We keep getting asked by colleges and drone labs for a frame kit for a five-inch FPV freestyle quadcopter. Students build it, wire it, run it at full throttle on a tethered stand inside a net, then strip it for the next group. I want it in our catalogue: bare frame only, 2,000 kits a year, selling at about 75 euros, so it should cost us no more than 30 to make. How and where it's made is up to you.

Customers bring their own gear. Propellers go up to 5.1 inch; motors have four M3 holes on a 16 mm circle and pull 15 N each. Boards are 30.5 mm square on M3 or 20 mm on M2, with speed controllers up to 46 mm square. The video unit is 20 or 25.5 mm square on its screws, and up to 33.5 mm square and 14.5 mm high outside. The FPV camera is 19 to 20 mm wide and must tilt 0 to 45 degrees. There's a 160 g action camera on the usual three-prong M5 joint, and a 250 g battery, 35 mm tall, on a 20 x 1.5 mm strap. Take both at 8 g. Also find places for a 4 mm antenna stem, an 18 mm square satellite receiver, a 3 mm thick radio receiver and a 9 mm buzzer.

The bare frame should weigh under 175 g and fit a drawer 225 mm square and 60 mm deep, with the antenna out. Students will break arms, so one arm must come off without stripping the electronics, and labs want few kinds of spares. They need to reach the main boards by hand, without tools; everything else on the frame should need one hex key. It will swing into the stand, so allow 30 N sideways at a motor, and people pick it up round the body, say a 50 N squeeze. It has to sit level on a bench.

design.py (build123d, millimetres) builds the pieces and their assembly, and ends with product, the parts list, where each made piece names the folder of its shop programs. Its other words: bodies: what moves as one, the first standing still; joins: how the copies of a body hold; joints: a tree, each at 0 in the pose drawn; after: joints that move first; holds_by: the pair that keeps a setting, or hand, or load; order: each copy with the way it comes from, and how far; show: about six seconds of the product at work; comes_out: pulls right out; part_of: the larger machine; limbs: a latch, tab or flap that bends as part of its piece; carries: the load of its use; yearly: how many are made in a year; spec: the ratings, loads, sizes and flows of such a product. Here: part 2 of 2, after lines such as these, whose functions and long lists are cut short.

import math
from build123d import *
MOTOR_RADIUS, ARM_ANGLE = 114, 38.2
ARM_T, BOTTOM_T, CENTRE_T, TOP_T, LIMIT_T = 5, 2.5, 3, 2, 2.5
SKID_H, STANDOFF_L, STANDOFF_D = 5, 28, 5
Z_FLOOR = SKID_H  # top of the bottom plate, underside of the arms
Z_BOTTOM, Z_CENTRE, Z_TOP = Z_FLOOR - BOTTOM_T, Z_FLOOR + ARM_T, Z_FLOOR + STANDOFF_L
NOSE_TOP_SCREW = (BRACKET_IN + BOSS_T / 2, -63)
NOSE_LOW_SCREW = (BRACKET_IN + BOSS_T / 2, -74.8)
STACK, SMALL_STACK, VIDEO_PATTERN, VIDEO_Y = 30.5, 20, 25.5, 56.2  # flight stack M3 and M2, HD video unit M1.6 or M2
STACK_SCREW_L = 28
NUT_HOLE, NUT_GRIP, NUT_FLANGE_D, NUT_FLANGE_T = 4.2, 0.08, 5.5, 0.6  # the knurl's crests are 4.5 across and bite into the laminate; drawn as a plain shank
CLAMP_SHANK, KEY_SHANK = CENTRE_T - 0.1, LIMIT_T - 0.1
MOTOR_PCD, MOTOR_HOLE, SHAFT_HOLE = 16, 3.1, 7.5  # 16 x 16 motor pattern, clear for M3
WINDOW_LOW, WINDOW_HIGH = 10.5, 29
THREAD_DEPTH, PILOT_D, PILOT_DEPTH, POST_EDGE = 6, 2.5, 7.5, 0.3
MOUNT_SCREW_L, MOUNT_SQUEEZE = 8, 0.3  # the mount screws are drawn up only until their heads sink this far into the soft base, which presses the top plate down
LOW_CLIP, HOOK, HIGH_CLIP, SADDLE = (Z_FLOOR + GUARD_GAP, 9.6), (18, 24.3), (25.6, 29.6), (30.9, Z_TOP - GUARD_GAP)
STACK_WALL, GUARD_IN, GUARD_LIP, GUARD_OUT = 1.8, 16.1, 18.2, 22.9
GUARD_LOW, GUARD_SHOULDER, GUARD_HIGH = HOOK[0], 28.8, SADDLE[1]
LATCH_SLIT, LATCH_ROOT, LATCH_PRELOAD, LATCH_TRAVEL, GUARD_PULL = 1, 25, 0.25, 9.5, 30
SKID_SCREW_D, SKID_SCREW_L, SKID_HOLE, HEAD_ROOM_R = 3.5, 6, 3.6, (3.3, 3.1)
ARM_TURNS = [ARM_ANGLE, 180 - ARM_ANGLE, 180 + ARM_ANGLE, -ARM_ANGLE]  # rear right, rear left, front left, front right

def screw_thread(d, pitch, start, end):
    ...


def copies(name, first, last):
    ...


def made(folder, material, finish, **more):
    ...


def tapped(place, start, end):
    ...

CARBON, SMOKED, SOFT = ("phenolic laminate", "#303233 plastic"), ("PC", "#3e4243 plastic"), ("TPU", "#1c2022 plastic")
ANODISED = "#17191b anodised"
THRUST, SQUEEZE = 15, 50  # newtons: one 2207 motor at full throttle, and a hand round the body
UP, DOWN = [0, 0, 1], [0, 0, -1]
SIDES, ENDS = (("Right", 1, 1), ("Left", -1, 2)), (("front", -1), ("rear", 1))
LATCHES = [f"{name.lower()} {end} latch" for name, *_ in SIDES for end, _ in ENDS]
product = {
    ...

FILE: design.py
    "pieces": {
        "Bottom plate": made("bottom_plate", *CARBON),
        "Limit plate": made("limit_plate", *CARBON),
        "Limit sleeve": made("limit_sleeve", *SOFT),
        "Arm": made("arm", *CARBON),
        "Centre plate": made("centre_plate", *CARBON),
        "Top plate": made("top_plate", *CARBON),
        "Battery pad": made("battery_pad", "rubber", "#3c3f40 rubber"),
        **{f"{name} bracket": made(f"{name.lower()}_bracket", "aluminium 7075-T6", ANODISED, threads=[
            tapped((side * NOSE_TOP_SCREW[0], NOSE_TOP_SCREW[1]), Z_TOP, WINDOW_HIGH),
            tapped((side * NOSE_LOW_SCREW[0], NOSE_LOW_SCREW[1]), Z_FLOOR, WINDOW_LOW)]) for name, side, _ in SIDES},
        "Soft mount": made("soft_mount", *SOFT),
        "Standoff": {"bought": f"knurled round standoff M3 x {STANDOFF_L}, {STANDOFF_D} across, female both ends", "material": "aluminium 6061-T6", "finish": ANODISED, "grams": 1.2,
                     "threads": [tapped((0, 0), 0, THREAD_DEPTH), tapped((0, 0), STANDOFF_L, STANDOFF_L - THREAD_DEPTH)]},
        "Action mount": made("action_mount", *SOFT),
        "Antenna mount": made("antenna_mount", *SOFT),
        "Buzzer holder": made("buzzer_holder", *SOFT),
        "Receiver holder": made("receiver_holder", *SOFT),
        **{f"{name} {kind} guard": made(f"{name.lower()}_{kind}_guard", *SMOKED) for name, *_ in SIDES for kind in ("stack", "video")},
        "Skid": made("skid", "PA6", "#e0352b plastic"),
        **{name: {"bought": f"knurled press nut M3 for {plate} mm carbon plate", "material": "steel", "finish": "blackened steel", "grams": 0.2,
                  "threads": [tapped((0, 0), NUT_FLANGE_T, -shank)]} for name, plate, shank in (("Clamp nut", CENTRE_T, CLAMP_SHANK), ("Key nut", LIMIT_T, KEY_SHANK))},
        # The arm, plate and mount screws go in with medium threadlocker, which cures before the guards go on.
        "Arm screw": {"bought": "ISO7380 M3x10", "finish": "nickel"},
        "Plate screw": {"bought": "ISO7380 M3x6", "finish": "nickel"},
        "Stack screw": {"bought": f"ISO7380 M3x{STACK_SCREW_L}", "finish": "blackened steel"},
        "Mount screw": {"bought": f"ISO7380 M3x{MOUNT_SCREW_L}", "material": "steel", "finish": "nickel"},
        # Two screws form their own shallow thread in each pad's motor holes, which stay clear for M3, and clamp the skid on the bare frame.
        # With motors, the sixteen M3 x 10 of the kit's bag take their place: 2 of skid, 5 of arm and 3 of thread in the motor.
        "Skid screw": {"bought": f"thread-forming button head screw {SKID_SCREW_D} x {SKID_SCREW_L} for thermosets", "material": "steel", "finish": "nickel", "grams": 0.5,
                       "threads": [screw_thread(SKID_SCREW_D, -0.6, 0, SKID_SCREW_L)]},
        # Also in the bag, for the buyer's units: M5 x 20 with dome nut, four M2 x 18 with nuts, four M1.6 x 8, and the 20 x 230 battery strap.
    },
    "bodies": {"frame": ["Bottom plate-1"], **{f"{name.lower()} guard": [f"{name} stack guard-1"] for name, *_ in SIDES}},
    "joins": [
        *[[nut, "Centre plate-1", "press"] for nut in copies("Clamp nut", 1, 12)],
        *[[nut, "Limit plate-1", "press"] for nut in copies("Key nut", 1, 2)],
        *[[f"{holder}-1", f"Standoff-{k + post}", "press"] for holder, post in (("Buzzer holder", 0), ("Receiver holder", 2), ("Antenna mount", 4)) for k in (1, 2)],
        *[[pad, "Top plate-1", "glue"] for pad in copies("Battery pad", 1, 2)],
        *[[f"Soft mount-{k}", f"{name} bracket-1", "press"] for name, _, k in SIDES],
        # The video guards' C-clips are detents, and a firm pull takes them off again.
        *[[f"{name} video guard-1", f"Standoff-{k + post}", "snap"] for name, _, k in SIDES for post in (2, 4)],
    ],
    "limbs": [{"name": f"{name.lower()} {end} latch", "of": f"{name} stack guard-1",
               "box": [[min(side * 7, side * 24), min(way * LATCH_ROOT, way * 41), GUARD_LOW - 1], [max(side * 7, side * 24), max(way * LATCH_ROOT, way * 41), HOOK[1] + LATCH_SLIT / 2]],
               "at": [side * (GUARD_OUT - STACK_WALL / 2), way * LATCH_ROOT, GUARD_LOW], "axis": [0, 0, -side * way], "range": [0, LATCH_TRAVEL]}
              for name, side, _ in SIDES for end, way in ENDS],
    "joints": [{"name": f"{name.lower()} guard", "type": "slide", "on": "frame", "moves": f"{name.lower()} guard",
                "at": [side * GUARD_IN, 0, GUARD_LOW], "axis": [side, 0, 0], "range": [0, GUARD_PULL], "comes_out": True,
                "after": {f"{name.lower()} {end} latch": LATCH_TRAVEL for end, _ in ENDS}, "holds_by": [f"{name} stack guard-1", f"Standoff-{k}"]} for name, side, k in SIDES],
    # The kit is sold without motors, boards or battery, so it has no drives and no cables.
    "order": [
        {"put": ["Bottom plate-1"]},
        {"group": "key", "steps": [{"put": ["Limit plate-1"]}, {"put": copies("Key nut", 1, 2), "from": UP, "travel": 10}]},
        {"put": ["@key"], "from": UP, "travel": 15},
        {"put": copies("Plate screw", 1, 2), "from": DOWN, "travel": 15},
        {"put": ["Limit sleeve-1"], "from": UP, "travel": 15},
        {"group": "clamp", "steps": [{"put": ["Centre plate-1"]}, {"put": copies("Clamp nut", 1, 12), "from": UP, "travel": 10}]},
        {"put": ["@clamp"], "from": UP, "travel": 15},
        # The stack screws, left a half turn slack, line the plates up; each arm slides in between them, along its stack screw, until it meets the key.
        {"put": copies("Stack screw", 1, 4), "from": DOWN, "travel": 35},
        *[step for k, (turn, screws) in enumerate(zip(ARM_TURNS, ((1, 2), (5, 6), (7, 8), (3, 4))), 1) for step in (
            {"put": [f"Arm-{k}"], "from": [math.cos(math.radians(turn)), math.sin(math.radians(turn)), 0], "travel": 40},
            {"put": copies("Arm screw", *screws), "from": DOWN, "travel": 20})],
        {"put": ["Right bracket-1", "Left bracket-1"], "from": UP, "travel": 20},
        {"put": copies("Plate screw", 3, 4), "from": DOWN, "travel": 15},
        *[{"put": [f"Soft mount-{k}"], "from": [-side, 0, 0], "travel": 8} for _, side, k in SIDES],
        *[step for k in range(1, 7) for step in ({"put": [f"Standoff-{k}"], "from": UP, "travel": 20}, {"put": [f"Plate screw-{k + 4}"], "from": DOWN, "travel": 15})],
        {"put": ["Buzzer holder-1", "Receiver holder-1", "Antenna mount-1"], "from": UP, "travel": 35},
        {"put": ["Top plate-1"], "from": UP, "travel": 15},
        {"put": copies("Plate screw", 11, 14), "from": UP, "travel": 15},
        {"put": ["Action mount-1"], "from": UP, "travel": 15},
        {"put": copies("Mount screw", 1, 4), "from": UP, "travel": 30},
        *[{"put": [f"{name} video guard-1"], "path": [[side * 9, 0, 0], [0, 0, 35]]} for name, side, _ in SIDES],
        *[{"put": [f"{name} stack guard-1"], "from": [side, 0, 0], "travel": 20} for name, side, _ in SIDES],
        {"put": copies("Battery pad", 1, 2), "from": UP, "travel": 25},
        *[step for k in range(1, 5) for step in ({"put": [f"Skid-{k}"], "from": DOWN, "travel": 15}, {"put": copies("Skid screw", 2 * k - 1, 2 * k), "from": DOWN, "travel": 15})],
    ],
    "show": [
        {"move": dict.fromkeys(LATCHES, LATCH_TRAVEL), "seconds": 0.7},
        {"move": {"right guard": GUARD_PULL, "left guard": GUARD_PULL}, "seconds": 2.3},
        {"move": {"right guard": 0, "left guard": 0}, "seconds": 2.3},
        {"move": dict.fromkeys(LATCHES, 0), "seconds": 0.7},
    ],
    "carries": [{"on": ["Top plate-1"], "newtons": 20}, {"on": ["Action mount-1"], "newtons": 13}],  # a 250 g battery and a 160 g camera at 8 g
    "spec": {"grams": 158, "size": [210, 202, 53],
             "mates": [["Arm-1", f"PCD {MOTOR_PCD}"], ["Centre plate-1", f"holes {STACK}"], ["Centre plate-1", f"holes {SMALL_STACK}"], ["Bottom plate-1", f"holes {VIDEO_PATTERN}"]],
             "loads": [{"on": f"Arm-{k}", "newtons": THRUST, "way": UP, "at": list((Rot(0, 0, turn) * Pos(MOTOR_RADIUS, 0, Z_CENTRE)).position)} for k, turn in enumerate(ARM_TURNS, 1)]
             + [{"on": f"{name} stack guard-1", "newtons": SQUEEZE, "way": [-side, 0, 0], "at": [side * GUARD_OUT, 0, HOOK[1]]} for name, side, _ in SIDES]},
}
